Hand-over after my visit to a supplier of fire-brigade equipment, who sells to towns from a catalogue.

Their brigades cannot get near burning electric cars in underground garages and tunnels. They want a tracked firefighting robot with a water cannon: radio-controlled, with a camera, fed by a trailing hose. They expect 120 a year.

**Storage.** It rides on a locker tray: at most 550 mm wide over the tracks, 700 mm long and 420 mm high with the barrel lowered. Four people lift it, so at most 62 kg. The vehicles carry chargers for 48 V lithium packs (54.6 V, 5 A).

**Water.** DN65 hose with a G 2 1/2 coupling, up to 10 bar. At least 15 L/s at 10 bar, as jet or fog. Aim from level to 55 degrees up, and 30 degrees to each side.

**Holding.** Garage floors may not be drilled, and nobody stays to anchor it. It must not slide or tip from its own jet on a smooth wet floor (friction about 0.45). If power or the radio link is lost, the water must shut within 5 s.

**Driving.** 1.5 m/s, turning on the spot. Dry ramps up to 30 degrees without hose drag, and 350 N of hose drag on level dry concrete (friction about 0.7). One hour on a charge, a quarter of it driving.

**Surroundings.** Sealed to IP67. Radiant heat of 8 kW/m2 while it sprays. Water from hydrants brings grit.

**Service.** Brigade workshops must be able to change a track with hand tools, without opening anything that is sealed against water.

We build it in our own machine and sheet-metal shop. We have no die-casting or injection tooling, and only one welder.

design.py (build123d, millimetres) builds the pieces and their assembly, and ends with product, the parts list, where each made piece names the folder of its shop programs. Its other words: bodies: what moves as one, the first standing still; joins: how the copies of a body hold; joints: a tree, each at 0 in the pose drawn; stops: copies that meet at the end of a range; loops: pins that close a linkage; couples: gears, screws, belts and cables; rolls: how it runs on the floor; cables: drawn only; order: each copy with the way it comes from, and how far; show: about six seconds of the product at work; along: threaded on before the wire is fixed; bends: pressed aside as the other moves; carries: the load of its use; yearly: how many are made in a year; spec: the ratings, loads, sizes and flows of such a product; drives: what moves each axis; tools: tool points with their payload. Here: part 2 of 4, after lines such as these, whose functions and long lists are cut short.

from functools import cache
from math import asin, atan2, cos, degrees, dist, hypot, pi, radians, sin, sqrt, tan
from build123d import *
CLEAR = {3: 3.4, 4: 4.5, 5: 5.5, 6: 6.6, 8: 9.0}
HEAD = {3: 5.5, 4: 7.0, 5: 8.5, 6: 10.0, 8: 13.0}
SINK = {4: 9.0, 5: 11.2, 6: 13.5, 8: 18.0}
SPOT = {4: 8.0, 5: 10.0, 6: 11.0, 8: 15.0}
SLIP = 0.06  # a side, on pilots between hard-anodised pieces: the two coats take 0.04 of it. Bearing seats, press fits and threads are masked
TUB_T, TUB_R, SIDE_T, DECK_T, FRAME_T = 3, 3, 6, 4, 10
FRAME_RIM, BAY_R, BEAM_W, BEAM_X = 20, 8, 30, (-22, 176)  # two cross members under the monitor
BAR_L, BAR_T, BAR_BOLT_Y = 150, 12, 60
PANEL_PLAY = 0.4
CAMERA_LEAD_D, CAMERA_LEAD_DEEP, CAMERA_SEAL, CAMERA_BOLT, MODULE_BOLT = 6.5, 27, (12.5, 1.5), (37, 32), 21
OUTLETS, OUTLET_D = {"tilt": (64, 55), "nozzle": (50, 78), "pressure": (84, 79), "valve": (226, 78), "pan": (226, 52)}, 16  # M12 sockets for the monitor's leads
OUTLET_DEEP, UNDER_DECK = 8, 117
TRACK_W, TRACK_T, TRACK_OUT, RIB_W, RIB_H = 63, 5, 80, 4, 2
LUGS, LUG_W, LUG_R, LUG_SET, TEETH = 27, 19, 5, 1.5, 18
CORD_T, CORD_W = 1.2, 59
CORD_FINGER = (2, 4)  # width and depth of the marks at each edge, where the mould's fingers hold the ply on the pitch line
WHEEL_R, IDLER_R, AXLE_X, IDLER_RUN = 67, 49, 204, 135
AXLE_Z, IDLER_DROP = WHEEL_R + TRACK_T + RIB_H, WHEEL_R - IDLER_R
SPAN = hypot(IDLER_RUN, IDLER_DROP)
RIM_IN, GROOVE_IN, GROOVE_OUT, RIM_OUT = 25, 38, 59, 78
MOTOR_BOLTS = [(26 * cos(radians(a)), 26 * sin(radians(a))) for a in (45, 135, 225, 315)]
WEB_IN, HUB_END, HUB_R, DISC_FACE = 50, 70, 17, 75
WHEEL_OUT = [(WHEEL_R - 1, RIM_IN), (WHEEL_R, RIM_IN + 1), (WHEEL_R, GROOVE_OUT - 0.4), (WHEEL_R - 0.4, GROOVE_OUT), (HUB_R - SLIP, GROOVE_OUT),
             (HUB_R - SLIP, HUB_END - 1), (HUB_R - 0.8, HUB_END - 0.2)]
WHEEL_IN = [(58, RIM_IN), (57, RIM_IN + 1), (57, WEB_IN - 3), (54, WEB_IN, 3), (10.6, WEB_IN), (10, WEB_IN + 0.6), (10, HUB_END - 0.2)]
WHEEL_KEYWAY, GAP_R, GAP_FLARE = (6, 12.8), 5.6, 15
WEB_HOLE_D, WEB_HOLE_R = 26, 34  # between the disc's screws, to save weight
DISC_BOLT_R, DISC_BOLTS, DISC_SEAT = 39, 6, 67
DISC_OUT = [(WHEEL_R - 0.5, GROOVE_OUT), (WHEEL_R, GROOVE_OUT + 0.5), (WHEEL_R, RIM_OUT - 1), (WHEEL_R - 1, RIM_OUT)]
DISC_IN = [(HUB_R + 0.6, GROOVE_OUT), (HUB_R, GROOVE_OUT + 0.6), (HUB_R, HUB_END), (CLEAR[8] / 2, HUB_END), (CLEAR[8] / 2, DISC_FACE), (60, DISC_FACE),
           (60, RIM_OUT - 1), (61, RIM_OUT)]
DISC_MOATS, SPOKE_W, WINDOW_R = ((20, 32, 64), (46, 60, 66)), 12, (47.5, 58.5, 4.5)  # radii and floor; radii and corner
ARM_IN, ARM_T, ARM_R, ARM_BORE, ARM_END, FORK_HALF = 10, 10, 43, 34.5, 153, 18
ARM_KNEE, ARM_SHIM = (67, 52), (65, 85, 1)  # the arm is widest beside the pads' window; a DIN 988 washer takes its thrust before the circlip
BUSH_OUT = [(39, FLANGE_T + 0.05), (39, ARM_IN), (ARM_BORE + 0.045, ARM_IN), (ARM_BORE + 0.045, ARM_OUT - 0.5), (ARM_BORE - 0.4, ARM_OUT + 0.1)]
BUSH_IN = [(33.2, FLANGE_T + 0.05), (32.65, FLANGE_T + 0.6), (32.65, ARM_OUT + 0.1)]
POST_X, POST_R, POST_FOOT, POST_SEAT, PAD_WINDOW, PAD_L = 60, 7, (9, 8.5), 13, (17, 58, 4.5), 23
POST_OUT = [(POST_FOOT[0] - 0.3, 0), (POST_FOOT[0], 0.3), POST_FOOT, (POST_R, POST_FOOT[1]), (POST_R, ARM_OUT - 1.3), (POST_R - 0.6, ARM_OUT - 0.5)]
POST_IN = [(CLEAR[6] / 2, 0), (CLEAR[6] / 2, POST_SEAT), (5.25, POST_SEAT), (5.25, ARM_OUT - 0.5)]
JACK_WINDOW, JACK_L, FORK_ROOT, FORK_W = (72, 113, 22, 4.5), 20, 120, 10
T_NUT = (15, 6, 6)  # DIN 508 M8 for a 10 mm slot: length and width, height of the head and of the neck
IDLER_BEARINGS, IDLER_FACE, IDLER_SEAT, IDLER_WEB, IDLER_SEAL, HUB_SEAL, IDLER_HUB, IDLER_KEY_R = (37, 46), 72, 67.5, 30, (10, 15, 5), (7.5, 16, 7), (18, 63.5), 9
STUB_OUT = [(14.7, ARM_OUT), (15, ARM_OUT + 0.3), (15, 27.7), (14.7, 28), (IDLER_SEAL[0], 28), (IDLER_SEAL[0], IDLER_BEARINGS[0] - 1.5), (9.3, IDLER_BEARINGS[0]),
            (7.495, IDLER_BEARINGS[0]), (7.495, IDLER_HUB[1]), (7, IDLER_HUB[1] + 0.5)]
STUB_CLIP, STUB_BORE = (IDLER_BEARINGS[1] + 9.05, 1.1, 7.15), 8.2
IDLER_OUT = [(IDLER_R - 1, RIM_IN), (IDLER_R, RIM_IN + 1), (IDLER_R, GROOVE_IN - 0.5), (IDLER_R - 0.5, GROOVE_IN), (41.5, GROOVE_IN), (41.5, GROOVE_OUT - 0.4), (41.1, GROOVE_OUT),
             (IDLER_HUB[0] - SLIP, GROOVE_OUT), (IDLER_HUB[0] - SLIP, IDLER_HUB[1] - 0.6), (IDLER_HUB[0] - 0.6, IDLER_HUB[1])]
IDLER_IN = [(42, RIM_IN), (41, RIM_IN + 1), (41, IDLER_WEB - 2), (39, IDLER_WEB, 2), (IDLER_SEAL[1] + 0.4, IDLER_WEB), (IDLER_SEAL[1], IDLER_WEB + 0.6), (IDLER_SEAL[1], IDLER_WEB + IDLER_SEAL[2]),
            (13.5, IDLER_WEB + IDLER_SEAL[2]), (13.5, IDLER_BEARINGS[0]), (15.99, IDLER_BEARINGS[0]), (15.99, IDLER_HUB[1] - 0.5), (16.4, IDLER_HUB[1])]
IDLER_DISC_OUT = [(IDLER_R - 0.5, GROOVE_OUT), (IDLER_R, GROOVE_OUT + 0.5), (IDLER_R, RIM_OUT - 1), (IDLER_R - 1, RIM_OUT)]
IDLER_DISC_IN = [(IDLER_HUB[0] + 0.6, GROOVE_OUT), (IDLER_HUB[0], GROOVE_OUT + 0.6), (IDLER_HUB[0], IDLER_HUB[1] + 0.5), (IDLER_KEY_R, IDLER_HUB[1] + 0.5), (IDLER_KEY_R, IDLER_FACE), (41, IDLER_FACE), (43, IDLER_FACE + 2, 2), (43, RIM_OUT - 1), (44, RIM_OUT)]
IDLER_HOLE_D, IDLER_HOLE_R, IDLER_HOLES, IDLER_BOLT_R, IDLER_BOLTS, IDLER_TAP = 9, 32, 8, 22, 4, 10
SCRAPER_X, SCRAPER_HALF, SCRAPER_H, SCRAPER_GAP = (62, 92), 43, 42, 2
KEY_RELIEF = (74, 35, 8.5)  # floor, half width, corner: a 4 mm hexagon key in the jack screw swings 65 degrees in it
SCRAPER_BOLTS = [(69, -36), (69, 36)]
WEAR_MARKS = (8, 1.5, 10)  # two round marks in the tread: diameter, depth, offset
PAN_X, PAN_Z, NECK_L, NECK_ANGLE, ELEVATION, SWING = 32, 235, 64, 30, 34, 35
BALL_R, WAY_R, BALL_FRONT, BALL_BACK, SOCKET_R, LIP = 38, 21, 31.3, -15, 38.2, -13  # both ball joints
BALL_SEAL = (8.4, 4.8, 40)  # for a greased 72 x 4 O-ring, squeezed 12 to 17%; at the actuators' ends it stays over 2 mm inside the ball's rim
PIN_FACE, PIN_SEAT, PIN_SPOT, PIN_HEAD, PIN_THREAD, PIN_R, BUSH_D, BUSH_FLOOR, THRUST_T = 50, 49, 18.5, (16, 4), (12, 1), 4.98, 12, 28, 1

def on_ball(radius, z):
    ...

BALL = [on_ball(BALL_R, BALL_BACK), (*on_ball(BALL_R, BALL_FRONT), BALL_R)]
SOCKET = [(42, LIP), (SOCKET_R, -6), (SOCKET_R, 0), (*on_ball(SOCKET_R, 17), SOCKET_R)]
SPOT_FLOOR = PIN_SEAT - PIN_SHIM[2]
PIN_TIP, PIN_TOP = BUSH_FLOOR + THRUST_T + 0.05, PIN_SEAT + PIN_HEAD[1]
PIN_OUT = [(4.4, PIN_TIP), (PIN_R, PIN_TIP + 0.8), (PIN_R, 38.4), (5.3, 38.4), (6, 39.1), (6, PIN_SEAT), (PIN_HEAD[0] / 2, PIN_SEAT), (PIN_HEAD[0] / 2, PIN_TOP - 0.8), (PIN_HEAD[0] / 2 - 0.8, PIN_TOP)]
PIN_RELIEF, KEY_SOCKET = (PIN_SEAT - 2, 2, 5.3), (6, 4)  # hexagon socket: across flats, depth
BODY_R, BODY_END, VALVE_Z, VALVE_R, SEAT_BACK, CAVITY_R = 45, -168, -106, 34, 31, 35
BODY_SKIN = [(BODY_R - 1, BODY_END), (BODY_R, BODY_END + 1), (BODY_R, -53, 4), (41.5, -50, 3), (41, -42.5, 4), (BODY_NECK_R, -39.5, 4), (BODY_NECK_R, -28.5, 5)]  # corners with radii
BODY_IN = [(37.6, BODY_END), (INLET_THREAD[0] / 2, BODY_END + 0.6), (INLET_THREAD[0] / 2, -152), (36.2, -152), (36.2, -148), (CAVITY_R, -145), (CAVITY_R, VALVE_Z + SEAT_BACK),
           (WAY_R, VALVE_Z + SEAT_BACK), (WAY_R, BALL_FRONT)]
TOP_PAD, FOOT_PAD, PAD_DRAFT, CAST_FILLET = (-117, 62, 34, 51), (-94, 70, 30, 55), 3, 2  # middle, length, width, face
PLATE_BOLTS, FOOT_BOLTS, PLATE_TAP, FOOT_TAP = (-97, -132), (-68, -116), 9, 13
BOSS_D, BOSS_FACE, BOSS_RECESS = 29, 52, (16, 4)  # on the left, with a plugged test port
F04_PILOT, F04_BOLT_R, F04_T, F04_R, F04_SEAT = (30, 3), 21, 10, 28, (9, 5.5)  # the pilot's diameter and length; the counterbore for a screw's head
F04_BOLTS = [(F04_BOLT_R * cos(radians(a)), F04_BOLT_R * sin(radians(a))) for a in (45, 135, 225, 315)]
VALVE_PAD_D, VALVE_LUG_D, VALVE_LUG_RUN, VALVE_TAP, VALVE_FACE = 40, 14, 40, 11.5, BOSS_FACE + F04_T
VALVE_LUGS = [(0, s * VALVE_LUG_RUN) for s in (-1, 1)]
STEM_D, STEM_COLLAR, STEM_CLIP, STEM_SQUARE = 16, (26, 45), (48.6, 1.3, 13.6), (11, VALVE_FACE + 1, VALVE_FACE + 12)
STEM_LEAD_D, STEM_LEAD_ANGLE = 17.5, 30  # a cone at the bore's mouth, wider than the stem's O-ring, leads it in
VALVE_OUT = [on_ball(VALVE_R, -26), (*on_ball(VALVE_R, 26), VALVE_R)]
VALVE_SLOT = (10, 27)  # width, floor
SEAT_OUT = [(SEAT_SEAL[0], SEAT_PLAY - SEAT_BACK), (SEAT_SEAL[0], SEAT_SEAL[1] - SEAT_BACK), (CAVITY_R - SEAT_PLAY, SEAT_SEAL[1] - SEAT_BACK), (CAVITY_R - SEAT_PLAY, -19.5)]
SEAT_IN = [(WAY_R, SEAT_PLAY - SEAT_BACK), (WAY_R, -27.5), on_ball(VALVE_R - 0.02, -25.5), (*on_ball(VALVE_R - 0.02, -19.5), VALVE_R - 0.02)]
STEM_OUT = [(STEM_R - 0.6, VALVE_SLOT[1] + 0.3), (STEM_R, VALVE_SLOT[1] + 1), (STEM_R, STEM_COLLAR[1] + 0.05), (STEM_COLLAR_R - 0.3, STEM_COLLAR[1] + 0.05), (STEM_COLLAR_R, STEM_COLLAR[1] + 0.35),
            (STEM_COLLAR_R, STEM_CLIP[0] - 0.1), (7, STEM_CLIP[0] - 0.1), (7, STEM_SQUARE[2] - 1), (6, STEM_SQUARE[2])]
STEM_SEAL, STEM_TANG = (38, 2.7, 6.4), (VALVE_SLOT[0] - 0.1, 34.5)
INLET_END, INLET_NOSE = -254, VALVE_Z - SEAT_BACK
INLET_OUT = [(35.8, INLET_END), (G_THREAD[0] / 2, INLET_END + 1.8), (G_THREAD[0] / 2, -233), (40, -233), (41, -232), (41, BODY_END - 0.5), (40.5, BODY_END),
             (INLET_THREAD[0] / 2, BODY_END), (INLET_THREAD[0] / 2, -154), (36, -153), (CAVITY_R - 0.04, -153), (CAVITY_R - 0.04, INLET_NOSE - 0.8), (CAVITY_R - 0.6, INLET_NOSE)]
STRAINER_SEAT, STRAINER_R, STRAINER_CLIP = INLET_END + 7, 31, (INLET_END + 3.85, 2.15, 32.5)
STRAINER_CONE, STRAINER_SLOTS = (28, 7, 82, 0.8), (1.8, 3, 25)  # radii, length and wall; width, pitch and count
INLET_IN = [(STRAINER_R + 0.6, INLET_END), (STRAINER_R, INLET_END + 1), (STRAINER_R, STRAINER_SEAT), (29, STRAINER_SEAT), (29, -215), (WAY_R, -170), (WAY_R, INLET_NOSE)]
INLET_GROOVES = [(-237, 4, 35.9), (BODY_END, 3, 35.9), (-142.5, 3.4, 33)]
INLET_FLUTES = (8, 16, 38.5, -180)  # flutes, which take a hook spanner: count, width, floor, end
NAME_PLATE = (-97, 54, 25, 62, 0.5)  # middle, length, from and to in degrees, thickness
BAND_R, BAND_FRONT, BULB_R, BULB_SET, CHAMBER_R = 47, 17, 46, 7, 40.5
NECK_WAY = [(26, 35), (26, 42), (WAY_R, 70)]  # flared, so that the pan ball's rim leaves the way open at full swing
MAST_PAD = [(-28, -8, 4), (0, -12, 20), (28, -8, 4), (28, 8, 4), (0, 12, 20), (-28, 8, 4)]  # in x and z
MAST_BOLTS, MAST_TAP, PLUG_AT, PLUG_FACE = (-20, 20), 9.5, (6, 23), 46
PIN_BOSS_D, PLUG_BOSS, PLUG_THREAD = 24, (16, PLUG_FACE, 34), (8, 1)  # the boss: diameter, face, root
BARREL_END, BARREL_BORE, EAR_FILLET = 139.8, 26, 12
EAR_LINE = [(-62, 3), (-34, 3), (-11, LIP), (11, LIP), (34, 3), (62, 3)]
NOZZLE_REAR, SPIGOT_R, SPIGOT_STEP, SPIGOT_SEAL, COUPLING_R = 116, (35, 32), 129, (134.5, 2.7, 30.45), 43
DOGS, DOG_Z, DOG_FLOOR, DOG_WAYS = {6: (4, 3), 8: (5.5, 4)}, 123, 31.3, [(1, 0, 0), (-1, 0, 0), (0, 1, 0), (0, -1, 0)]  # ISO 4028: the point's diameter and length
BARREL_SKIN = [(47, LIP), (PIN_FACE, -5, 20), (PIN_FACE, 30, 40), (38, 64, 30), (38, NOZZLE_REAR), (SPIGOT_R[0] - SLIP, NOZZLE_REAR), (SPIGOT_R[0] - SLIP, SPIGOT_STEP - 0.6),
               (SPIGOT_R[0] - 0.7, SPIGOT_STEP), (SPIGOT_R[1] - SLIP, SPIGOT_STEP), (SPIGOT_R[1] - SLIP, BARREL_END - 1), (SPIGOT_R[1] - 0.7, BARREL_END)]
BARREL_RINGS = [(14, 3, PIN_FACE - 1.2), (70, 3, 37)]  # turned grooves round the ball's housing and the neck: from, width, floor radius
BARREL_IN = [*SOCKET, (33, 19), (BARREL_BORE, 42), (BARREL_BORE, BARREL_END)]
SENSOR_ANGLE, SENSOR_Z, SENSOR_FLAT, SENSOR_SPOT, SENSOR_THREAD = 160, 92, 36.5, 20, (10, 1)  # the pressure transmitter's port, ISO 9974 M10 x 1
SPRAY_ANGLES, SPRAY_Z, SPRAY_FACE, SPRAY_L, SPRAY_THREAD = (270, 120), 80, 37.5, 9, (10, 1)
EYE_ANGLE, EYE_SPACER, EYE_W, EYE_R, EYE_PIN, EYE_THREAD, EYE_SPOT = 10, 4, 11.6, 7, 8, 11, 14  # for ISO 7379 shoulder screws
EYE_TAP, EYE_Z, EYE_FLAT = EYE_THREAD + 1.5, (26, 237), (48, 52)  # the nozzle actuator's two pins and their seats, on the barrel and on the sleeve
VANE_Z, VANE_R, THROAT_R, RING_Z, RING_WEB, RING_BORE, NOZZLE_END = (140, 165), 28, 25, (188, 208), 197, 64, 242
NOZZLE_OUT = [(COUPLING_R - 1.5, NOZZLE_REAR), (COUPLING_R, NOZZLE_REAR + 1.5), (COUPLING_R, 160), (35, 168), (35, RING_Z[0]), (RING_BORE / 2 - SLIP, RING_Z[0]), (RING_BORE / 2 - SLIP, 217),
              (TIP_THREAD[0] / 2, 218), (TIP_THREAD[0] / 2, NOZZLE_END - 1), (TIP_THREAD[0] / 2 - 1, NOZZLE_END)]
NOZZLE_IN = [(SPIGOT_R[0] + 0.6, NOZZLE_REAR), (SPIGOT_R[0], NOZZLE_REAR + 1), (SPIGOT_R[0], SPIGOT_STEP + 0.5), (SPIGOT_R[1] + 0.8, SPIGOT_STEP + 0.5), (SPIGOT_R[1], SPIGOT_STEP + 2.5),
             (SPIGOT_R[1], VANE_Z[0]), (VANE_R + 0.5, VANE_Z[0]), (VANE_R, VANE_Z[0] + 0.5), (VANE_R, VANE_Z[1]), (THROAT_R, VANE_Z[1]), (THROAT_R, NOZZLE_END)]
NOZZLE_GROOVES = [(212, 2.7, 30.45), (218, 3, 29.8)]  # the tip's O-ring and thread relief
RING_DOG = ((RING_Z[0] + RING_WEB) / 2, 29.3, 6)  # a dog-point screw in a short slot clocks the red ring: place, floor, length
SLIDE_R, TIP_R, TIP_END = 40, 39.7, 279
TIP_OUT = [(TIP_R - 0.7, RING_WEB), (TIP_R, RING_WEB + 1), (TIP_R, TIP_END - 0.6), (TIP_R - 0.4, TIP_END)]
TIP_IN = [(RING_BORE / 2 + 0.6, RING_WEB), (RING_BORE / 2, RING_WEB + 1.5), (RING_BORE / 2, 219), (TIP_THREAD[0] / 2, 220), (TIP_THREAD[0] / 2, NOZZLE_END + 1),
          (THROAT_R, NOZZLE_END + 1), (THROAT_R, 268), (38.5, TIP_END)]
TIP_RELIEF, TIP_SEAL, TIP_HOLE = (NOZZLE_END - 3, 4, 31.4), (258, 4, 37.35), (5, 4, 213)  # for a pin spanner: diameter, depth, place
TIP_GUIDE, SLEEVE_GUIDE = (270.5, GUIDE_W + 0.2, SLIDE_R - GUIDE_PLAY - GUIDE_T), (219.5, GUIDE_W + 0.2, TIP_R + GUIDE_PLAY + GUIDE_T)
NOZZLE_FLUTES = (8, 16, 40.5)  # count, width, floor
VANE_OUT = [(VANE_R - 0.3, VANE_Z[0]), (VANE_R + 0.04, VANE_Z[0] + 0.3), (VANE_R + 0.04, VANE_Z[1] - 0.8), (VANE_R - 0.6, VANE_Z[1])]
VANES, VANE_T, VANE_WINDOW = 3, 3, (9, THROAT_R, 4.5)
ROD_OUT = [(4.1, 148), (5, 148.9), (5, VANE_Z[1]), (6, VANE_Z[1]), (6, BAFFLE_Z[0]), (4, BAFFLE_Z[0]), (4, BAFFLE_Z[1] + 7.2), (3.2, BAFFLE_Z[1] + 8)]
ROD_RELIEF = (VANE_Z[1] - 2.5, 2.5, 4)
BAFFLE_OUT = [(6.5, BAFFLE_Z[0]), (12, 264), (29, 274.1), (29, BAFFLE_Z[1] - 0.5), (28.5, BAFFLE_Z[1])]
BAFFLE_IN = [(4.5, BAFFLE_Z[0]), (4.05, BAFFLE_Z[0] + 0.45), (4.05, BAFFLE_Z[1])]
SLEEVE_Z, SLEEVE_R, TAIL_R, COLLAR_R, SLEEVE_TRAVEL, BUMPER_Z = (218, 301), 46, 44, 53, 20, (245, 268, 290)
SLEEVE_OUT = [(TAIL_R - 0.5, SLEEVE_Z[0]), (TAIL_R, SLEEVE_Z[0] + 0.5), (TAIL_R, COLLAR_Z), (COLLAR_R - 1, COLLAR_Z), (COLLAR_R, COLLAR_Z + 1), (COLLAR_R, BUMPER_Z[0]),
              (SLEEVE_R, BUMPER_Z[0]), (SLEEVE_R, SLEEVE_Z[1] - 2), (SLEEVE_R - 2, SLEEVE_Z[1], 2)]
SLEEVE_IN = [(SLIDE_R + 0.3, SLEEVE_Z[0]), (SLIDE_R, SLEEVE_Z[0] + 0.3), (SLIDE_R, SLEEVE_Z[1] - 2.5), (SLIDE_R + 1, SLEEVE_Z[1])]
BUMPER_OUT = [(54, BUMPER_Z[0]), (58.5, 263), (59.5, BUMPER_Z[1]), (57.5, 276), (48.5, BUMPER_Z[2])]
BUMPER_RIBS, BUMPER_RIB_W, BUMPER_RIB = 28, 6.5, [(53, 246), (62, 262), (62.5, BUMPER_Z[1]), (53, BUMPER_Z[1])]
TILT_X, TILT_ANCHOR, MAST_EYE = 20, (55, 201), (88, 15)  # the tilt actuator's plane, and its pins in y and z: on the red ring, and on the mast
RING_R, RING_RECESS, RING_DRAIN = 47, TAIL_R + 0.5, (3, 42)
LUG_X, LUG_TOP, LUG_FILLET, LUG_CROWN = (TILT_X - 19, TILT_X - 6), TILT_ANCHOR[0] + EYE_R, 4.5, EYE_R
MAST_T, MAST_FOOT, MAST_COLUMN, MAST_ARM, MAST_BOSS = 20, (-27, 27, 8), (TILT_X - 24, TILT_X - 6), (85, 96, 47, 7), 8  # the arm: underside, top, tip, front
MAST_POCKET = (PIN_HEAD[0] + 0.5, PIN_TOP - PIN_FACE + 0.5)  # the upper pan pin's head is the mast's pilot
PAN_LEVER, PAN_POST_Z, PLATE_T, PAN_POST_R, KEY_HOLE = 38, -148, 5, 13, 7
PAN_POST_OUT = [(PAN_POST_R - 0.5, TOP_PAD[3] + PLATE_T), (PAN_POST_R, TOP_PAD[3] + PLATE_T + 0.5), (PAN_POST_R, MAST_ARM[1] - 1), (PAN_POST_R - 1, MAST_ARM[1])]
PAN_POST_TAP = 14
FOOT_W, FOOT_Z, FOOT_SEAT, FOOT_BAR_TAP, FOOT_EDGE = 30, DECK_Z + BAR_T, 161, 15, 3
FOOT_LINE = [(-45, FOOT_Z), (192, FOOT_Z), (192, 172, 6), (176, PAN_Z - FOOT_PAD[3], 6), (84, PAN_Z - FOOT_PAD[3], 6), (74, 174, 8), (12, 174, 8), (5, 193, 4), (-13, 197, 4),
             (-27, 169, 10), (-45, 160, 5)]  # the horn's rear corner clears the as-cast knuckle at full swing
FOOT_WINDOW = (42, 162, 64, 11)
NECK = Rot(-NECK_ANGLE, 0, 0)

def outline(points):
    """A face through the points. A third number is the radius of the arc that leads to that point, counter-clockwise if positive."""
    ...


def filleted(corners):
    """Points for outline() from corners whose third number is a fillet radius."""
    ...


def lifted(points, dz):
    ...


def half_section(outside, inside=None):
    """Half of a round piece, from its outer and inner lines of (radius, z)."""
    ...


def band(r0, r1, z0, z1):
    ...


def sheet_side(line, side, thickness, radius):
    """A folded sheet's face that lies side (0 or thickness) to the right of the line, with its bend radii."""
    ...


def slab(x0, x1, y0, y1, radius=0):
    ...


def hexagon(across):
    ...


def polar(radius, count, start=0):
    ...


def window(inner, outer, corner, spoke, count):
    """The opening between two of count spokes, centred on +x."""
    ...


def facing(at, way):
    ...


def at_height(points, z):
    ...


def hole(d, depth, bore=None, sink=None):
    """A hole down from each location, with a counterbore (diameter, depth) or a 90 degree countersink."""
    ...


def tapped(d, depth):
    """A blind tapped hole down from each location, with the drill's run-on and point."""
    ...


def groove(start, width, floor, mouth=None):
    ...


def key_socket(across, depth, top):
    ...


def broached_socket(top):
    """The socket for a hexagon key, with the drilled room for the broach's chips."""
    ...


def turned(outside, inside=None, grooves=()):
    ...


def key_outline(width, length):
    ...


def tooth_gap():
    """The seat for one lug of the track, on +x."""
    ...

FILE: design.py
def make_drive_wheel():
    with BuildPart() as wheel:
        revolve(half_section(WHEEL_OUT, WHEEL_IN), Axis.Z)
        extrude([Rot(0, 0, 360 * k / TEETH) * Pos(0, 0, GROOVE_IN) * tooth_gap() for k in range(TEETH)], GROOVE_OUT - GROOVE_IN, mode=Mode.SUBTRACT)
        extrude(slab(0, WHEEL_KEYWAY[1], -WHEEL_KEYWAY[0] / 2, WHEEL_KEYWAY[0] / 2), HUB_END, mode=Mode.SUBTRACT)
        with at_height(polar(DISC_BOLT_R, DISC_BOLTS, 30), GROOVE_OUT):
            hole(5, GROOVE_OUT - WEB_IN)
        with at_height(polar(WEB_HOLE_R, DISC_BOLTS), GROOVE_OUT):
            hole(WEB_HOLE_D, GROOVE_OUT - WEB_IN)
    return wheel.part


def make_drive_disc():
    with BuildPart() as disc:
        revolve(half_section(DISC_OUT, DISC_IN), Axis.Z)
        for moat in DISC_MOATS:
            revolve(band(*moat, DISC_FACE), Axis.Z, mode=Mode.SUBTRACT)
        extrude([Rot(0, 0, 360 * k / DISC_BOLTS) * window(*WINDOW_R, SPOKE_W, DISC_BOLTS) for k in range(DISC_BOLTS)], RIM_OUT, mode=Mode.SUBTRACT)
        with at_height(polar(DISC_BOLT_R, DISC_BOLTS, 30), DISC_FACE):
            hole(CLEAR[5], DISC_FACE - GROOVE_OUT, bore=(SPOT[5], DISC_FACE - DISC_SEAT))
    return disc.part


def arm_outline():
    knee, half = ARM_KNEE
    flare = atan2(half, knee) - asin(ARM_R / hypot(knee, half))
    x, y = -ARM_R * sin(flare), ARM_R * cos(flare)
    return outline([(x, -y, ARM_R), *filleted([(x, -y), (knee, -half, 30), (ARM_END, -FORK_HALF, 5), (ARM_END, FORK_HALF, 5), (knee, half, 30), (x, y)])[1:]])


def fork_slot():
    root, half = FORK_ROOT + FORK_W / 2, FORK_W / 2
    return outline([(root, -half, half), (ARM_END + 1, -half), (ARM_END + 1, half), (root, half)])


def arm_windows():
    wide, high, corner = PAD_WINDOW
    return [slab(POST_X - wide / 2, POST_X + wide / 2, -high / 2, high / 2, corner), slab(*JACK_WINDOW[:2], -JACK_WINDOW[2] / 2, JACK_WINDOW[2] / 2, JACK_WINDOW[3])]


def make_track_arm():
    with BuildPart() as arm:
        extrude(arm_outline(), ARM_T)
        extrude([*arm_windows(), fork_slot()], ARM_T, mode=Mode.SUBTRACT)
        with Locations(facing((0, 0, 0), (0, 0, -1))):
            hole(2 * ARM_BORE, ARM_T, sink=2 * ARM_BORE + 0.8)
        with at_height(SCRAPER_BOLTS, ARM_T):
            hole(6, ARM_T)
        with Locations(facing((FORK_ROOT + 2, 0, ARM_T / 2), (1, 0, 0))):
            hole(5, FORK_ROOT + 3 - JACK_WINDOW[1])
    return arm.part


def make_arm_bush():
    return turned(BUSH_OUT, BUSH_IN)


def make_stop_post():
    return turned(POST_OUT, POST_IN)


def make_stop_pad():
    with BuildPart() as pad:
        extrude(slab(-PAD_WINDOW[0] / 2, PAD_WINDOW[0] / 2, -PAD_L, 0, PAD_WINDOW[2]), ARM_T)
    return pad.part


def scraper_outline():
    (x0, x1), (floor, half, corner), hollow = SCRAPER_X, KEY_RELIEF, WHEEL_R + SCRAPER_GAP
    y0 = sqrt(hollow ** 2 - x0 ** 2)
    lower = [(x0, -y0), (x0, -SCRAPER_HALF, 5), (x1, -SCRAPER_HALF, 3), (x1, -half, 3), (floor, -half, corner)]
    points = filleted(lower + [(x, -y, *r) for x, y, *r in lower[::-1]])
    return outline([(*points[0], -hollow), *points[1:]])


def make_scraper():
    with BuildPart() as scraper:
        extrude(scraper_outline(), SCRAPER_H)
        with at_height(SCRAPER_BOLTS, SCRAPER_H):
            hole(CLEAR[6], SCRAPER_H)
    return scraper.part


def make_idler_axle():
    return turned(STUB_OUT, [(STUB_BORE / 2, STUB_OUT[k][1]) for k in (0, -1)], [STUB_CLIP])


IDLER_SCREWS = polar(IDLER_BOLT_R, IDLER_BOLTS, 180 / IDLER_HOLES)


def make_idler_wheel():
    with BuildPart() as wheel:
        revolve(half_section(IDLER_OUT, IDLER_IN), Axis.Z)
        with at_height(polar(IDLER_HOLE_R, IDLER_HOLES), GROOVE_OUT):
            hole(IDLER_HOLE_D, GROOVE_OUT - RIM_IN)
        with at_height(IDLER_SCREWS, GROOVE_OUT):
            tapped(4, IDLER_TAP)
    return wheel.part


def make_idler_disc():
    with BuildPart() as disc:
        revolve(half_section(IDLER_DISC_OUT, IDLER_DISC_IN), Axis.Z)
        with at_height(polar(IDLER_HOLE_R, IDLER_HOLES), IDLER_FACE):
            hole(IDLER_HOLE_D, IDLER_FACE - GROOVE_OUT)
        with at_height(IDLER_SCREWS, IDLER_FACE):
            hole(CLEAR[4], IDLER_FACE - GROOVE_OUT, bore=(SPOT[4], IDLER_FACE - IDLER_SEAT))
    return disc.part


WRAP = pi / 2 + asin(IDLER_DROP / SPAN)  # half of the track's wrap round the drive wheel


def track_outline(out):
    big, small, c, s = WHEEL_R + out, IDLER_R + out, -cos(WRAP), sin(WRAP)
    return outline([(-big, 0, big), (big * c, -big * s, big), (SPAN + small * c, -small * s), (SPAN + small * c, small * s, small), (big * c, big * s)])


def track_station(k):
    """The place of the k-th lug on the track's inner face, with x pointing out through the tread."""
    big, small, side = WHEEL_R + TRACK_T / 2, IDLER_R + TRACK_T / 2, 1 if k >= 0 else -1
    run = abs(k) * 2 * (big * WRAP + IDLER_RUN + small * (pi - WRAP)) / LUGS
    if run <= big * WRAP + IDLER_RUN:
        return Rot(0, 0, side * (180 - degrees(min(run / big, WRAP)))) * Pos(WHEEL_R, -side * max(run - big * WRAP, 0))
    return Pos(SPAN, 0) * Rot(0, 0, side * (180 - degrees(WRAP + (run - big * WRAP - IDLER_RUN) / small))) * Pos(IDLER_R, 0)


def make_track_cord():
    with BuildPart() as cord:
        extrude(track_outline((TRACK_T + CORD_T) / 2), CORD_W / 2, both=True)
        extrude(track_outline((TRACK_T - CORD_T) / 2), CORD_W / 2, both=True, mode=Mode.SUBTRACT)
    return cord.part


def make_track():
    """Cured round its cord."""
    cord = make_track_cord()
    stations = [track_station(k) for k in range(-(LUGS // 2), LUGS // 2 + 1)]
    lug = outline([(-LUG_SET, -LUG_R, LUG_R), (1, -LUG_R), (1, LUG_R), (-LUG_SET, LUG_R)])
    rib = outline([(1, -RIB_W / 2 - 0.5), (TRACK_T + RIB_H, -RIB_W / 2 + 0.3), (TRACK_T + RIB_H, RIB_W / 2 - 0.3), (1, RIB_W / 2 + 0.5)])
    finger = slab(-1, TRACK_T / 2, -CORD_FINGER[0] / 2, CORD_FINGER[0] / 2)
    with BuildPart() as track:
        extrude(track_outline(TRACK_T), TRACK_W / 2, both=True)
        extrude(track_outline(0), TRACK_W / 2, both=True, mode=Mode.SUBTRACT)
        extrude([Pos(0, 0, -TRACK_W / 2) * at * rib for at in stations], TRACK_W)
        extrude([Pos(0, 0, -LUG_W / 2) * at * lug for at in stations], LUG_W)
        with Locations(*[track_station(7.5) * facing((TRACK_T, 0, s * WEAR_MARKS[2]), (1, 0, 0)) for s in (-1, 1)]):
            hole(*WEAR_MARKS[:2])
        extrude([Pos(0, 0, z) * at * finger for at in stations for z in (-TRACK_W / 2, TRACK_W / 2)], CORD_FINGER[1], both=True, mode=Mode.SUBTRACT)
        add(cord, mode=Mode.SUBTRACT)
    return track.part


# ================================================================ monitor
def make_foot_bar():
    with BuildPart() as bar:
        extrude(slab(-BEAM_W / 2, BEAM_W / 2, -BAR_L / 2, BAR_L / 2, 10), BAR_T)
        with at_height([(0, -BAR_BOLT_Y), (0, BAR_BOLT_Y)], BAR_T):
            hole(CLEAR[8], BAR_T)
        with Locations(facing((0, 0, 0), (0, 0, -1))):
            hole(CLEAR[8], BAR_T, sink=SINK[8])
    return bar.part


def foot_window():
    x, y, long, high = FOOT_WINDOW
    return Pos(x, y) * Rot(0, 0, 90) * key_outline(high, long)


def make_monitor_foot():
    with BuildPart() as foot:
        extrude(outline(filleted(FOOT_LINE)), FOOT_W / 2, both=True)
        fillet([edge for face in foot.faces().filter_by(Axis.Z) for edge in face.edges()], FOOT_EDGE)
        extrude(foot_window(), FOOT_W / 2, both=True, mode=Mode.SUBTRACT)
        with Locations(*[facing((PAN_X - z, FOOT_Z, 0), (0, -1, 0)) for z in FOOT_BOLTS]):
            hole(CLEAR[8], PAN_Z - FOOT_Z, bore=(SPOT[8], FOOT_SEAT - FOOT_Z))
        with Locations(*[facing((x, FOOT_Z, 0), (0, -1, 0)) for x in BEAM_X]):
            tapped(8, FOOT_BAR_TAP)
    return foot.part


def body_skin():
    return filleted([*BODY_SKIN, BALL[0]])


def body_pad(size, side, stock=0):
    """A drafted pad on top of (1) or under (-1) the body."""
    middle, long, wide, face = size
    top = Plane((0, side * (face + stock), middle), x_dir=(1, 0, 0), z_dir=(0, -side, 0))
    shrink = stock * tan(radians(PAD_DRAFT))
    return Solid.extrude_taper(top * slab(shrink - wide / 2, wide / 2 - shrink, shrink - long / 2, long / 2 - shrink, 6 - shrink), top.z_dir * (face + stock - 30), -PAD_DRAFT)


def cast_boss(d, face, root):
    return Solid.revolve(half_section([(d / 2 + (face - root) * tan(radians(10)), root), (d / 2, face)]), 360, Axis.Z)


def blend_in(*shapes):
    """Adds pads or bosses to a casting, with a fillet round the foot of each."""
    add(shapes)
    fillet(edges(Select.NEW), CAST_FILLET)


TEST_PORT, STEM_PORT = (Plane((0, 0, VALVE_Z), x_dir=(0, 1, 0), z_dir=(s, 0, 0)).location for s in (1, -1))


def body_bosses():
    lugs = [STEM_PORT * Pos(*at) * cast_boss(VALVE_LUG_D, BOSS_FACE, 40) for at in VALVE_LUGS]
    return TEST_PORT * cast_boss(BOSS_D, BOSS_FACE, 36), STEM_PORT * cast_boss(VALVE_PAD_D, BOSS_FACE, 34), *lugs


def valve_spigot(face):
    """A pilot for the F04 flange's bore, standing on a face."""
    radius, top = F04_PILOT[0] / 2 - SLIP, face + F04_PILOT[1]
    return turned([(radius, face), (radius, top - 0.4), (radius - 0.4, top)])


def make_monitor_body():
    spigot, top = valve_spigot(BOSS_FACE), BOSS_FACE + F04_PILOT[1]
    lead = (STEM_LEAD_D - STEM_D) / 2 / tan(radians(STEM_LEAD_ANGLE))
    with BuildPart() as body:
        revolve(half_section(body_skin() + BALL[1:]), Axis.Z)
        blend_in(body_pad(TOP_PAD, 1), body_pad(FOOT_PAD, -1), *body_bosses())
        add(STEM_PORT * spigot)
        revolve(half_section(BODY_IN), Axis.Z, mode=Mode.SUBTRACT)
        with Locations(*[facing((0, s * BALL_R, 0), (0, s, 0)) for s in (-1, 1)]):
            hole(BUSH_D, BALL_R - BUSH_FLOOR)
        with Locations(*[facing((0, TOP_PAD[3], z), (0, 1, 0)) for z in PLATE_BOLTS]):
            tapped(6, PLATE_TAP)
        with Locations(*[facing((0, -FOOT_PAD[3], z), (0, -1, 0)) for z in FOOT_BOLTS]):
            tapped(8, FOOT_TAP)
        with Locations(TEST_PORT * Pos(0, 0, BOSS_FACE)):
            hole(PLUG_THREAD[0], BOSS_FACE, bore=BOSS_RECESS)
        with Locations(STEM_PORT * Pos(0, 0, top)):
            hole(STEM_D, top, bore=(STEM_COLLAR[0], top - STEM_COLLAR[1]))
        add(STEM_PORT * turned([(STEM_D / 2, STEM_COLLAR[1] - lead), (STEM_LEAD_D / 2, STEM_COLLAR[1])]), mode=Mode.SUBTRACT)
        with Locations(STEM_PORT * Pos(0, 0, STEM_CLIP[0] + STEM_CLIP[1])):
            hole(2 * STEM_CLIP[2], STEM_CLIP[1])
        with Locations(*[STEM_PORT * Pos(x, y, BOSS_FACE) for x, y in VALVE_LUGS]):
            tapped(5, VALVE_TAP)
    return body.part


def valve_flange_outline():
    """A round middle, and straight flanks that run out to an ear over each lug."""
    ear = VALVE_LUG_D / 2 + 1
    lean = asin((F04_R - ear) / VALVE_LUG_RUN)
    (x0, y0), (x1, y1) = (F04_R * cos(lean), F04_R * sin(lean)), (ear * cos(lean), VALVE_LUG_RUN + ear * sin(lean))
    return outline([(x0, y0, F04_R), (x1, y1), (-x1, y1, ear), (-x0, y0), (-x0, -y0, F04_R), (-x1, -y1), (x1, -y1, ear), (x0, -y0)])


def make_valve_flange():
    with BuildPart() as flange:
        extrude(valve_flange_outline(), F04_T)
        with Locations((0, 0, F04_T), facing((0, 0, 0), (0, 0, -1))):
            hole(F04_PILOT[0], F04_T / 2, sink=F04_PILOT[0] + 0.8)
        with Locations(*[facing((x, y, 0), (0, 0, -1)) for x, y in F04_BOLTS]):
            hole(CLEAR[5], F04_T, bore=F04_SEAT)
        with at_height(VALVE_LUGS, F04_T):
            hole(CLEAR[5], F04_T)
    return flange.part


def make_valve_ball():
    with BuildPart() as ball:
        revolve(half_section(VALVE_OUT, [(WAY_R, VALVE_OUT[0][1]), (WAY_R, VALVE_OUT[1][1])]), Axis.Z)
        extrude(slab(VALVE_SLOT[1], VALVE_R + 1, -VALVE_R, VALVE_R), VALVE_SLOT[0] / 2, both=True, mode=Mode.SUBTRACT)
    return ball.part


def make_valve_seat():
    return turned(SEAT_OUT, SEAT_IN)


def make_valve_stem():
    across, root, top = STEM_SQUARE
    with BuildPart() as stem:
        revolve(half_section(STEM_OUT), Axis.Z)
        groove(*STEM_SEAL)
        extrude([slab(-STEM_D, STEM_D, s * STEM_TANG[0] / 2, s * STEM_D) for s in (-1, 1)], STEM_TANG[1], mode=Mode.SUBTRACT)
        extrude([Rot(0, 0, a) * Pos(0, 0, root) * slab(across / 2 - 0.03, STEM_D, -across / 2, across / 2) for a in (0, 90, 180, 270)], top - root, mode=Mode.SUBTRACT)
    return stem.part

def make_inlet():
    count, width, floor, end = INLET_FLUTES
    with BuildPart() as inlet:
        revolve(half_section(INLET_OUT, INLET_IN), Axis.Z)
        for size in INLET_GROOVES:
            groove(*size)
        groove(*STRAINER_CLIP, mouth=STRAINER_R)
        with at_height(polar(floor + width / 2, count), end):
            hole(width, end - INLET_END)
    return inlet.part


def make_name_plate():
    middle, long, start, end, thickness = NAME_PLATE
    with BuildPart() as plate:
        revolve(band(BODY_R, BODY_R + thickness, middle - long / 2, middle + long / 2), Axis.Z, end - start)
    return plate.part


def knuckle_band():
    return filleted([(BAND_R, LIP - 2), (BAND_R, BAND_FRONT, 6), (30, BAND_FRONT + 3)])


def knuckle_bulb():
    """The bulb and the waist behind the tilt ball, along the neck."""
    r, z = on_ball(BULB_R, 33)
    return [(0, BULB_SET - BULB_R), (BULB_R, BULB_SET, BULB_R), (r, z + BULB_SET, BULB_R), (r - 0.3, z + BULB_SET + 4.5, -3.2), lifted(BALL, NECK_L)[0]]


def knuckle_chamber():
    """The room in which the water turns from the pan ball into the neck."""
    with BuildPart() as chamber:
        with Locations(NECK * Pos(0, 0, BULB_SET)):
            Sphere(CHAMBER_R)
        split(bisect_by=Plane.XY.offset(SOCKET[-1][1]))
        fillet(chamber.faces().sort_by(Axis.Z)[0].edges(), CAST_FILLET)
    return chamber.part


def mast_pad(stock=0):
    return Solid.extrude(Plane.XZ.offset(-PIN_FACE - stock) * outline(filleted(MAST_PAD)), (0, 22 - PIN_FACE - stock, 0))


def pin_seats(ways):
    with Locations(*[facing(Vector(way) * PIN_FACE, way) for way in ways]):
        hole(PIN_THREAD[0], 20, bore=(PIN_SPOT, PIN_FACE - SPOT_FLOOR))


def knuckle_casting(ball, pad):
    """Band, bulb and ball with their bosses; the band still has its stock behind the lip."""
    with BuildPart() as bulb:
        add(NECK * Solid.revolve(half_section(knuckle_bulb()[:-1] + lifted(ball, NECK_L)), 360, Axis.Z))
        blend_in(facing((0, *PLUG_AT), (1, 0, 0)) * cast_boss(*PLUG_BOSS))
        split(bisect_by=Plane.XY.offset(LIP + 2))
    with BuildPart() as casting:
        revolve(half_section(knuckle_band(), [(0, LIP - 6), (0, BAND_FRONT + 3)]), Axis.Z)
        blend_in(pad, facing((0, 0, 0), (0, -1, 0)) * cast_boss(PIN_BOSS_D, PIN_FACE, 42))
        add(bulb.part)
    return casting.part


def make_knuckle():
    casting, chamber = knuckle_casting(BALL, mast_pad()), knuckle_chamber()
    with BuildPart() as knuckle:
        add(casting)
        split(bisect_by=Plane.XY.offset(LIP))
        revolve(half_section([*SOCKET, (SOCKET[-1][0], SOCKET[-1][1] + 3)]), Axis.Z, mode=Mode.SUBTRACT)
        groove(*BALL_SEAL, mouth=30)
        add(chamber, mode=Mode.SUBTRACT)
        add(NECK * turned([*NECK_WAY, (WAY_R, NECK_L + BALL_R)]), mode=Mode.SUBTRACT)
        pin_seats([(0, -1, 0), (0, 1, 0)])
        with Locations(*[NECK * facing((s * BALL_R, 0, NECK_L), (s, 0, 0)) for s in (-1, 1)]):
            hole(BUSH_D, BALL_R - BUSH_FLOOR)
        with Locations(*[facing((x, PIN_FACE, 0), (0, 1, 0)) for x in MAST_BOLTS]):
            tapped(6, MAST_TAP)
        with Locations(facing((PLUG_FACE, *PLUG_AT), (1, 0, 0))):
            hole(PLUG_THREAD[0], 14)  # port for a test gauge
    return knuckle.part


def make_pivot_pin():
    with BuildPart() as pin:
        revolve(half_section(PIN_OUT), Axis.Z)
        groove(*PIN_RELIEF)
        broached_socket(PIN_TOP)
    return pin.part


def mast_outline():
    (left, right, foot), (back, front), (under, over, tip, _) = MAST_FOOT, MAST_COLUMN, MAST_ARM
    foot += PIN_FACE
    return outline(filleted([(left, PIN_FACE), (right, PIN_FACE), (right, foot, 2), (front, foot), (front, under, 4.5), (tip, under, 4), (tip, over, 1),
                             (back, over), (back, foot, 4.5), (left, foot, 2)]))


def mast_boss():
    """The boss for the tilt rod's pin, seen along that pin."""
    y, z = MAST_EYE
    return outline([(y - MAST_BOSS, 0), (y + MAST_BOSS, 0), (y + MAST_BOSS, z), (y - MAST_BOSS, z, MAST_BOSS)])


def make_mast():
    (back, front), (under, over, tip, arm_front) = MAST_COLUMN, MAST_ARM
    with BuildPart() as mast:
        extrude(mast_outline(), MAST_T / 2, both=True)
        extrude(Plane.YZ.offset(back) * mast_boss(), front - back)
        extrude(Pos(0, 0, arm_front) * slab(front, tip, MAST_EYE[0] - 2 * MAST_BOSS, over), MAST_T, mode=Mode.SUBTRACT)  # room for the rod's eye
        with Locations(*[facing((x, PIN_FACE + MAST_FOOT[2], 0), (0, 1, 0)) for x in MAST_BOLTS]):
            hole(CLEAR[6], MAST_FOOT[2])
        with Locations(facing((0, PIN_FACE, 0), (0, -1, 0))):
            hole(*MAST_POCKET)
        for x, d in ((MAST_BOLTS[1], KEY_HOLE), (PAN_LEVER, 6)):
            with Locations(facing((x, over, 0), (0, 1, 0))):
                hole(d, over - under + 2)
        with Locations(facing((front, *MAST_EYE), (1, 0, 0))):
            hole(6, front - back)
    return mast.part


def make_pan_plate():
    """In the plane of the body's top pad: y runs aft."""
    middle, long, wide, _ = TOP_PAD
    front, post, reach = -middle - long / 2, -PAN_POST_Z, PAN_LEVER + PAN_POST_R
    with BuildPart() as plate:
        extrude(outline(filleted([(-wide / 2, front, 6), (wide / 2, front, 6), (wide / 2, post - 42, 10), (reach, post - 14, 12), (reach, post + PAN_POST_R, 12),
                                  (8, post + PAN_POST_R, 12), (-wide / 2, front + long, 8)])), PLATE_T)
        with at_height([(0, -z) for z in PLATE_BOLTS], PLATE_T):
            hole(CLEAR[6], PLATE_T, sink=SINK[6])
        with Locations((PAN_LEVER, post, PLATE_T)):
            hole(CLEAR[8], PLATE_T)
    return plate.part


def make_pan_post():
    with BuildPart() as post:
        revolve(half_section(PAN_POST_OUT), Axis.Z)
        with Locations((0, 0, PAN_POST_OUT[-1][1])):
            tapped(6, EYE_TAP)
        with Locations(facing((0, 0, PAN_POST_OUT[0][1]), (0, 0, -1))):
            tapped(8, PAN_POST_TAP)
    return post.part


def ear_outline():
    """What is left of the barrel's lip, seen along the tilt pins."""
    return outline([*sheet_side(EAR_LINE, 0, 0, EAR_FILLET), (EAR_LINE[-1][0], BARREL_END + 1), (EAR_LINE[0][0], BARREL_END + 1)])


BARREL_SEAT, SLEEVE_SEAT = (Rot(0, 0, EYE_ANGLE) * facing((flat, 0, z), (1, 0, 0)) for flat, z in zip(EYE_FLAT, EYE_Z))
SENSOR_SEAT = Rot(0, 0, SENSOR_ANGLE) * facing((SENSOR_FLAT, 0, SENSOR_Z), (1, 0, 0))
SPRAY_SEATS = [Rot(0, 0, angle) * facing((SPRAY_FACE, 0, SPRAY_Z), (1, 0, 0)) for angle in SPRAY_ANGLES]


def dog_places(radius):
    return [facing(Vector(way) * radius + (0, 0, DOG_Z), way) for way in DOG_WAYS]


def make_barrel():
    with BuildPart() as barrel:
        revolve(half_section(filleted(BARREL_SKIN), BARREL_IN), Axis.Z)
        groove(*BALL_SEAL, mouth=30)
        for size in (SPIGOT_SEAL, *BARREL_RINGS):
            groove(*size)
        extrude(Plane.YZ * ear_outline(), PIN_FACE + 1, both=True, mode=Mode.INTERSECT)
        pin_seats([(-1, 0, 0), (1, 0, 0)])
        with Locations(BARREL_SEAT * Pos(0, 0, 5)):
            hole(EYE_SPOT, 5)
        with Locations(BARREL_SEAT):
            tapped(6, EYE_TAP)
        with Locations(SENSOR_SEAT * Pos(0, 0, 5)):
            hole(SENSOR_THREAD[0], 20, bore=(SENSOR_SPOT, 5))
        with Locations(*[seat * Pos(0, 0, 5) for seat in SPRAY_SEATS]):
            hole(SPRAY_THREAD[0], 20)
        with Locations(*dog_places(SPIGOT_R[0])):
            hole(DOGS[8][0], SPIGOT_R[0] - DOG_FLOOR)
    return barrel.part


def ring_slot():
    z, floor, long = RING_DOG
    return Plane.YZ.offset(-floor) * Pos(0, z) * key_outline(DOGS[6][0], long)


def make_nozzle_body():
    count, width, floor = NOZZLE_FLUTES
    with BuildPart() as body:
        revolve(half_section(NOZZLE_OUT, NOZZLE_IN), Axis.Z)
        for size in NOZZLE_GROOVES:
            groove(*size)
        with at_height(polar(floor + width / 2, count, 180 / count), RING_Z[0]):
            hole(width, RING_Z[0] - NOZZLE_REAR)
        with Locations(*dog_places(COUPLING_R)):
            hole(8, COUPLING_R - SPIGOT_R[0] + 1)
        extrude(ring_slot(), -5, mode=Mode.SUBTRACT)
    return body.part


def make_nozzle_tip():
    d, depth, z = TIP_HOLE
    with BuildPart() as tip:
        revolve(half_section(TIP_OUT, TIP_IN), Axis.Z)
        groove(*TIP_RELIEF, mouth=28)
        groove(*TIP_SEAL)
        groove(*TIP_GUIDE)
        with Locations(facing((0, -TIP_R, z), (0, -1, 0))):
            hole(d, depth)
    return tip.part


def make_vane_ring():
    with BuildPart() as vanes:
        revolve(half_section(VANE_OUT, [(5, VANE_Z[0]), (5, VANE_Z[1])]), Axis.Z)
        extrude([Rot(0, 0, 360 * k / VANES) * window(*VANE_WINDOW, VANE_T, VANES) for k in range(VANES)], VANE_Z[1], mode=Mode.SUBTRACT)
    return vanes.part


def make_baffle_rod():
    return turned(ROD_OUT, grooves=[ROD_RELIEF])


def make_baffle():
    return turned(BAFFLE_OUT, BAFFLE_IN)


def make_sleeve():
    with BuildPart() as sleeve:
        revolve(half_section(SLEEVE_OUT, SLEEVE_IN), Axis.Z)
        groove(*SLEEVE_GUIDE, mouth=TIP_R)
        split(bisect_by=Plane(SLEEVE_SEAT), keep=Keep.BOTTOM)  # a flat for the rod's eye
        with Locations(SLEEVE_SEAT):
            hole(6, EYE_FLAT[1] - SLIDE_R + 1)
    return sleeve.part


def make_bumper():
    with BuildPart() as bumper:
        revolve(half_section(BUMPER_OUT, [(SLEEVE_R, BUMPER_Z[0]), (SLEEVE_R, BUMPER_Z[2])]), Axis.Z)
        extrude([Rot(0, 0, 360 * k / BUMPER_RIBS) * (Plane.XZ.offset(-BUMPER_RIB_W / 2) * outline(BUMPER_RIB)) for k in range(BUMPER_RIBS)], BUMPER_RIB_W)
    return bumper.part


def ring_outline():
    """The ring, with the tilt actuator's lug on top."""
    with BuildSketch() as section:
        Circle(RING_R)
        add(slab(*LUG_X, 0, LUG_TOP))
        fillet(section.vertices().filter_by_position(Axis.Y, RING_R / 2, RING_R), LUG_FILLET)
    return section.face()


RING_DOG_AT = facing((-RING_R, 0, RING_DOG[0]), (-1, 0, 0))


def make_red_ring():
    rear, front = RING_Z
    with BuildPart() as ring:
        extrude(Pos(0, 0, rear) * ring_outline(), front - rear)
        fillet(ring.faces().sort_by(Axis.Y)[-1].edges().filter_by(Axis.X), LUG_CROWN)
        with Locations(facing((0, 0, rear), (0, 0, -1))):
            hole(RING_BORE, front - rear, sink=RING_BORE + 1)
        with Locations((0, 0, front)):
            hole(2 * RING_RECESS, front - RING_WEB)  # for the sleeve's tail
        with Locations((0, -RING_DRAIN[1], RING_WEB)):
            hole(RING_DRAIN[0], RING_WEB - rear)
        with Locations(facing((LUG_X[1], *TILT_ANCHOR), (1, 0, 0))):
            hole(6, LUG_X[1] - LUG_X[0])
        with Locations(RING_DOG_AT):
            hole(6, RING_R - RING_BORE / 2 + 1)
    return ring.part


# ================================================================ bought parts
def shank(d, length):
    return [(d / 2 - 0.5, -length), (d / 2, 0.5 - length), (d / 2, 0)]


KEY = {3: 2.5, 4: 3, 5: 4, 6: 5, 8: 6}


@cache
def cap_screw(d, length):
    with BuildPart() as screw:
        revolve(half_section([*shank(d, length), (HEAD[d] / 2, 0), (HEAD[d] / 2, 0.9 * d), (HEAD[d] / 2 - 0.1 * d, d)]), Axis.Z)
        key_socket(KEY[d], 0.55 * d, d)
    return screw.part


@cache
def sunk_screw(d, length):
    with BuildPart() as screw:
        revolve(half_section([*shank(d, length)[:2], (d / 2, -0.62 * d), (1.12 * d, 0)]), Axis.Z)
        key_socket(KEY[d] * 0.8, 0.45 * d, 0)
    return screw.part


@cache
def button_screw(d, length):
    rim = {4: 3.8, 6: 5.25, 8: 7}[d]
    with BuildPart() as screw:
        revolve(half_section([*shank(d, length), (rim, 0), (rim, 0.1 * d), (0.42 * d, 0.55 * d, 1.1 * d)]), Axis.Z)
        key_socket(0.62 * d, 0.35 * d, 0.55 * d)
    return screw.part


def make_t_nut():
    """Its head lies under z = 0, and its slot runs along x."""
    wide, head, neck = T_NUT
    with BuildPart() as piece:
        extrude(slab(-wide / 2, wide / 2, -wide / 2, wide / 2), -head)
        extrude(slab(-wide / 2, wide / 2, 0.15 - FORK_W / 2, FORK_W / 2 - 0.15), neck)
        Hole(4)
    return piece.part


@cache
def set_screw(d, length):
    with BuildPart() as screw:
        revolve(half_section(shank(d, length)), Axis.Z)
        key_socket(d / 2, d / 2, 0)
    return screw.part


@cache
def dog_screw(d, length):
    """ISO 4028; its point stands on z = 0."""
    point, long = DOGS[d]
    with BuildPart() as screw:
        revolve(half_section([(point / 2 - 0.3, 0), (point / 2 - 0.02, 0.3), (point / 2 - 0.02, long), (d / 2 - 0.8, long), (d / 2, long + 0.8), (d / 2, length)]), Axis.Z)
        key_socket(d / 2, d / 2 - 1, length)
    return screw.part


@cache
def shoulder_screw(length):
    """ISO 7379, 8 mm with an M6 thread; the shoulder stands on z = 0."""
    with BuildPart() as screw:
        revolve(half_section([*shank(6, EYE_THREAD), (3.98, 0), (3.98, length), (6.5, length), (6.5, length + 5), (6, length + 5.5)]), Axis.Z)
        key_socket(4, 3.5, length + 5.5)
    return screw.part


@cache
def nut(d, across, high):
    with BuildPart() as piece:
        extrude(hexagon(across), high)
        Hole(d / 2)
    return piece.part


def make_dome_nut():
    with BuildPart() as piece:
        extrude(hexagon(13), 6.4)
        revolve(half_section([(6.15, 6.4), (6.15, 9.85), (0, 16, 6.15)]), Axis.Z)
        revolve(band(0, 4, 0, 9.6), Axis.Z, mode=Mode.SUBTRACT)
    return piece.part


@cache
def ring(bore, outside, high, edge=0.0):
    r0, r1 = bore / 2, outside / 2
    return turned([(r1 - edge, 0), (r1, edge), (r1, high - edge), (r1 - edge, high)], [(r0 + edge, 0), (r0, edge), (r0, high - edge), (r0 + edge, high)])


@cache
def o_ring(bore, cord):
    with BuildPart() as seal:
        Torus((bore + cord) / 2, cord / 2)
    return seal.part


@cache
def split_ring(bore, outside, high, gap=30):
    with BuildPart() as clip:
        revolve(band(bore / 2, outside / 2, 0, high), Axis.Z, 360 - gap)
    return clip.part


@cache
def key(width, length):
    with BuildPart() as piece:
        extrude(key_outline(width - 0.02, length - 0.1), width)
    return piece.part


@cache
def stud(d, length):
    return turned([(d / 2, 0), (d / 2, length - 0.4), (d / 2 - 0.4, length)])


def make_shaft_seal():
    return turned([(17.1, 0), (17.5, 0.4), (17.5, 7)], [(15.5, 0), (15.5, 5), (12.5, 5), (12, 1), (9.9, 2), (10.8, 5), (9.95, 6.3), (11, 7)])


def make_idler_seal(size=IDLER_SEAL):
    shaft, seat, wide = size
    return turned([(seat, 0), (seat, wide - 0.4), (seat - 0.4, wide)], [(shaft + 1, 0), (shaft - 0.05, 0.6), (shaft + 0.7, 1.6), (shaft - 0.1, 3.6), (shaft + 1.6, 4.4), (shaft + 2, 1.6), (seat - 1.4, 1.6), (seat - 1.4, wide)])


def make_pressure_transmitter():
    with BuildPart() as sensor:
        revolve(half_section([*shank(SENSOR_THREAD[0], 8), (8.5, 0), (8.5, 30), (4, 34), (4, 40)]), Axis.Z)
        extrude(Pos(0, 0, 2) * hexagon(19), 7)
    return sensor.part


def make_strainer():
    """Its 1 mm rim lies under z = 0."""
    (mouth, tip, long, wall), (slot, pitch, count), rim = STRAINER_CONE, STRAINER_SLOTS, STRAINER_R - 0.15
    with BuildPart() as strainer:
        revolve(half_section([(rim, -1), (rim, 0), (mouth, 0), (tip, long)], [(mouth - wall, -1), (mouth - wall, 0), (tip - wall, long - wall), (0, long - wall), (0, long)]), Axis.Z)
        extrude([Pos(0, 0, pitch * (k + 1)) * slab(2 * s, s * rim, -rim, rim) for k in range(count) for s in (-1, 1)], slot, mode=Mode.SUBTRACT)
    return strainer.part


def make_sprayer():
    with BuildPart() as sprayer:
        revolve(half_section(shank(SPRAY_THREAD[0], SPRAY_L), [(3, -SPRAY_L), (3, -5.5), (1, -4), (1, -3), (2.4, -2), (2.4, 0)]), Axis.Z)
        key_socket(5, 2, 0)
    return sprayer.part


def make_grommet():
    waist = CAMERA_LEAD_D / 2
    return turned([(5, -1), (5, 0), (waist, 0), (waist, DECK_T), (3.9, DECK_T), (waist, DECK_T + 1.2)], [(2.8, -1), (2.1, -0.5), (2.1, DECK_T + 1.2)])


def make_deck_socket():
    with BuildPart() as socket:
        revolve(half_section([(OUTLET_D / 2, -OUTLET_DEEP), (OUTLET_D / 2, 0), (6, 0), (6, 13)]), Axis.Z)
        extrude(hexagon(18), 4)
        Hole(2.2)
    return socket.part


def make_lead_plug():
    return turned([(7.5, 5), (7.5, 17), (6, 18), (6, 30), (3.5, 40)], [(6, 5), (6, 13), (2.2, 13), (2.2, 40)])


def make_gland(lead):
    with BuildPart() as gland:
        revolve(half_section([(6, -8), (6, 5.5), (8.35, 5.5), (8.35, 16), (6, 22, 9)]), Axis.Z)
        extrude(hexagon(15), 3.5)
        Hole((lead + PANEL_PLAY) / 2)
    return gland.part


# The gearmotor: its face lies on the housing's spigot, and its sockets look up, along x.
GEARHEAD_END, STATOR_END, BRAKE_END, ENCODER_END, MOTOR_R, MOTOR_PLUGS, PLUG_X = -72, -150, -174, -190, 30, (-138, -182), 28


def make_gearhead():
    with BuildPart() as case:
        revolve(half_section([(MOTOR_R, GEARHEAD_END), (MOTOR_R, -7), (MOTOR_R - 1, -SIDE_T), (17.48, -SIDE_T), (17.48, -4.4), (17.1, -4)],
                             [(6.2, GEARHEAD_END), (6.2, -68), (23, -68), (23, -34), (12.03, -34), (12.03, -4)]), Axis.Z)
        with at_height(MOTOR_BOLTS, -SIDE_T):
            hole(5, 10)
    return case.part


def make_gearhead_output():
    with BuildPart() as carrier:
        revolve(half_section([(22, -67.9), (22, -34.1), (12, -34.1), (12, -4.5)], [(6.1, -67.9), (6.1, -48), (3, -48), (3, -32), (7, -32), (7, -5), (7.5, -4.5)]), Axis.Z)
        extrude(Pos(0, 0, -4.5) * slab(0, 9.3, -2.5, 2.5), -27, mode=Mode.SUBTRACT)
    return carrier.part


def make_motor_stator():
    with BuildPart() as stator:
        revolve(half_section([(MOTOR_R, STATOR_END), (MOTOR_R, GEARHEAD_END - 1), (MOTOR_R - 1, GEARHEAD_END)],
                             [(5.02, STATOR_END), (5.02, -140.1), (15.4, -140.1), (15.4, -81.9), (5.02, -81.9), (5.02, GEARHEAD_END)]), Axis.Z)
        extrude(Pos(0, 0, STATOR_END) * slab(20, MOTOR_R + 1, -MOTOR_R, MOTOR_R), 24, mode=Mode.SUBTRACT)
        with Locations(facing((20, 0, MOTOR_PLUGS[0]), (1, 0, 0))):
            Cylinder(7, PLUG_X - 20, align=(Align.CENTER, Align.CENTER, Align.MIN))
    return stator.part


def make_motor_rotor():
    """Encoder magnet, brake disc, magnets and sun pinion on one shaft."""
    return turned([(5, -182), (5, -158), (21, -158), (21, -155), (5, -155), (5, -140), (15, -140), (15, -82), (5, -82), (5, -67), (6, -67), (6, -50)])


def make_motor_brake():
    return turned([(28, BRAKE_END), (28, STATOR_END)], [(5.5, BRAKE_END), (5.5, -158.2), (22, -158.2), (22, -154.8), (5.5, -154.8), (5.5, STATOR_END)])


def make_motor_encoder():
    with BuildPart() as encoder:
        revolve(half_section([(20, ENCODER_END), (22, ENCODER_END + 2), (22, BRAKE_END)], [(0, ENCODER_END), (0, -183), (5.5, -183), (5.5, BRAKE_END)]), Axis.Z)
        with Locations(facing((18, 0, MOTOR_PLUGS[1]), (1, 0, 0))):
            Cylinder(5, PLUG_X - 18, align=(Align.CENTER, Align.CENTER, Align.MIN))
    return encoder.part


MOTOR_PLUG, ENCODER_PLUG = (7, 6, 10, 22), (5, 5, 9, 16)  # the socket's radius, the thread's length, the outlet's height and reach


def angled_plug(socket, grip, high, reach):
    """It stands on its socket's face at z = 0, and its lead leaves along x."""
    with BuildPart() as plug:
        revolve(half_section([(socket + 2, -grip), (socket + 2, high + socket - 1), (socket + 1, high + socket)], [(socket, -grip), (socket, 0), (0, 0), (0, high + socket)]), Axis.Z)
        with Locations(facing((0, 0, high), (1, 0, 0))):
            Cylinder(socket - 1.5, reach, align=(Align.CENTER, Align.CENTER, Align.MIN))
    return plug.part


# The valve's actuator, in the stem's frame: x is up, y runs aft, and its face lies on the F04 flange. Its can holds the motor, the positioner and the capacitors that shut it
VALVE_GEARS, VALVE_CAN = (-70, 27, -35, 35, 30), (-79, -7, -35, 65, 55)  # bottom, top, front, rear, depth
VALVE_HUB, VALVE_THREAD, HAND_WHEEL = (12, 16), 9, (24, 4, 11, 8)  # the output's radius and length; the wheel's radius, neck, height and flutes
HAND_WHEEL_AT = facing((VALVE_CAN[1], 10, VALVE_FACE + VALVE_GEARS[4] + VALVE_CAN[4] / 2 + 3), (1, 0, 0))
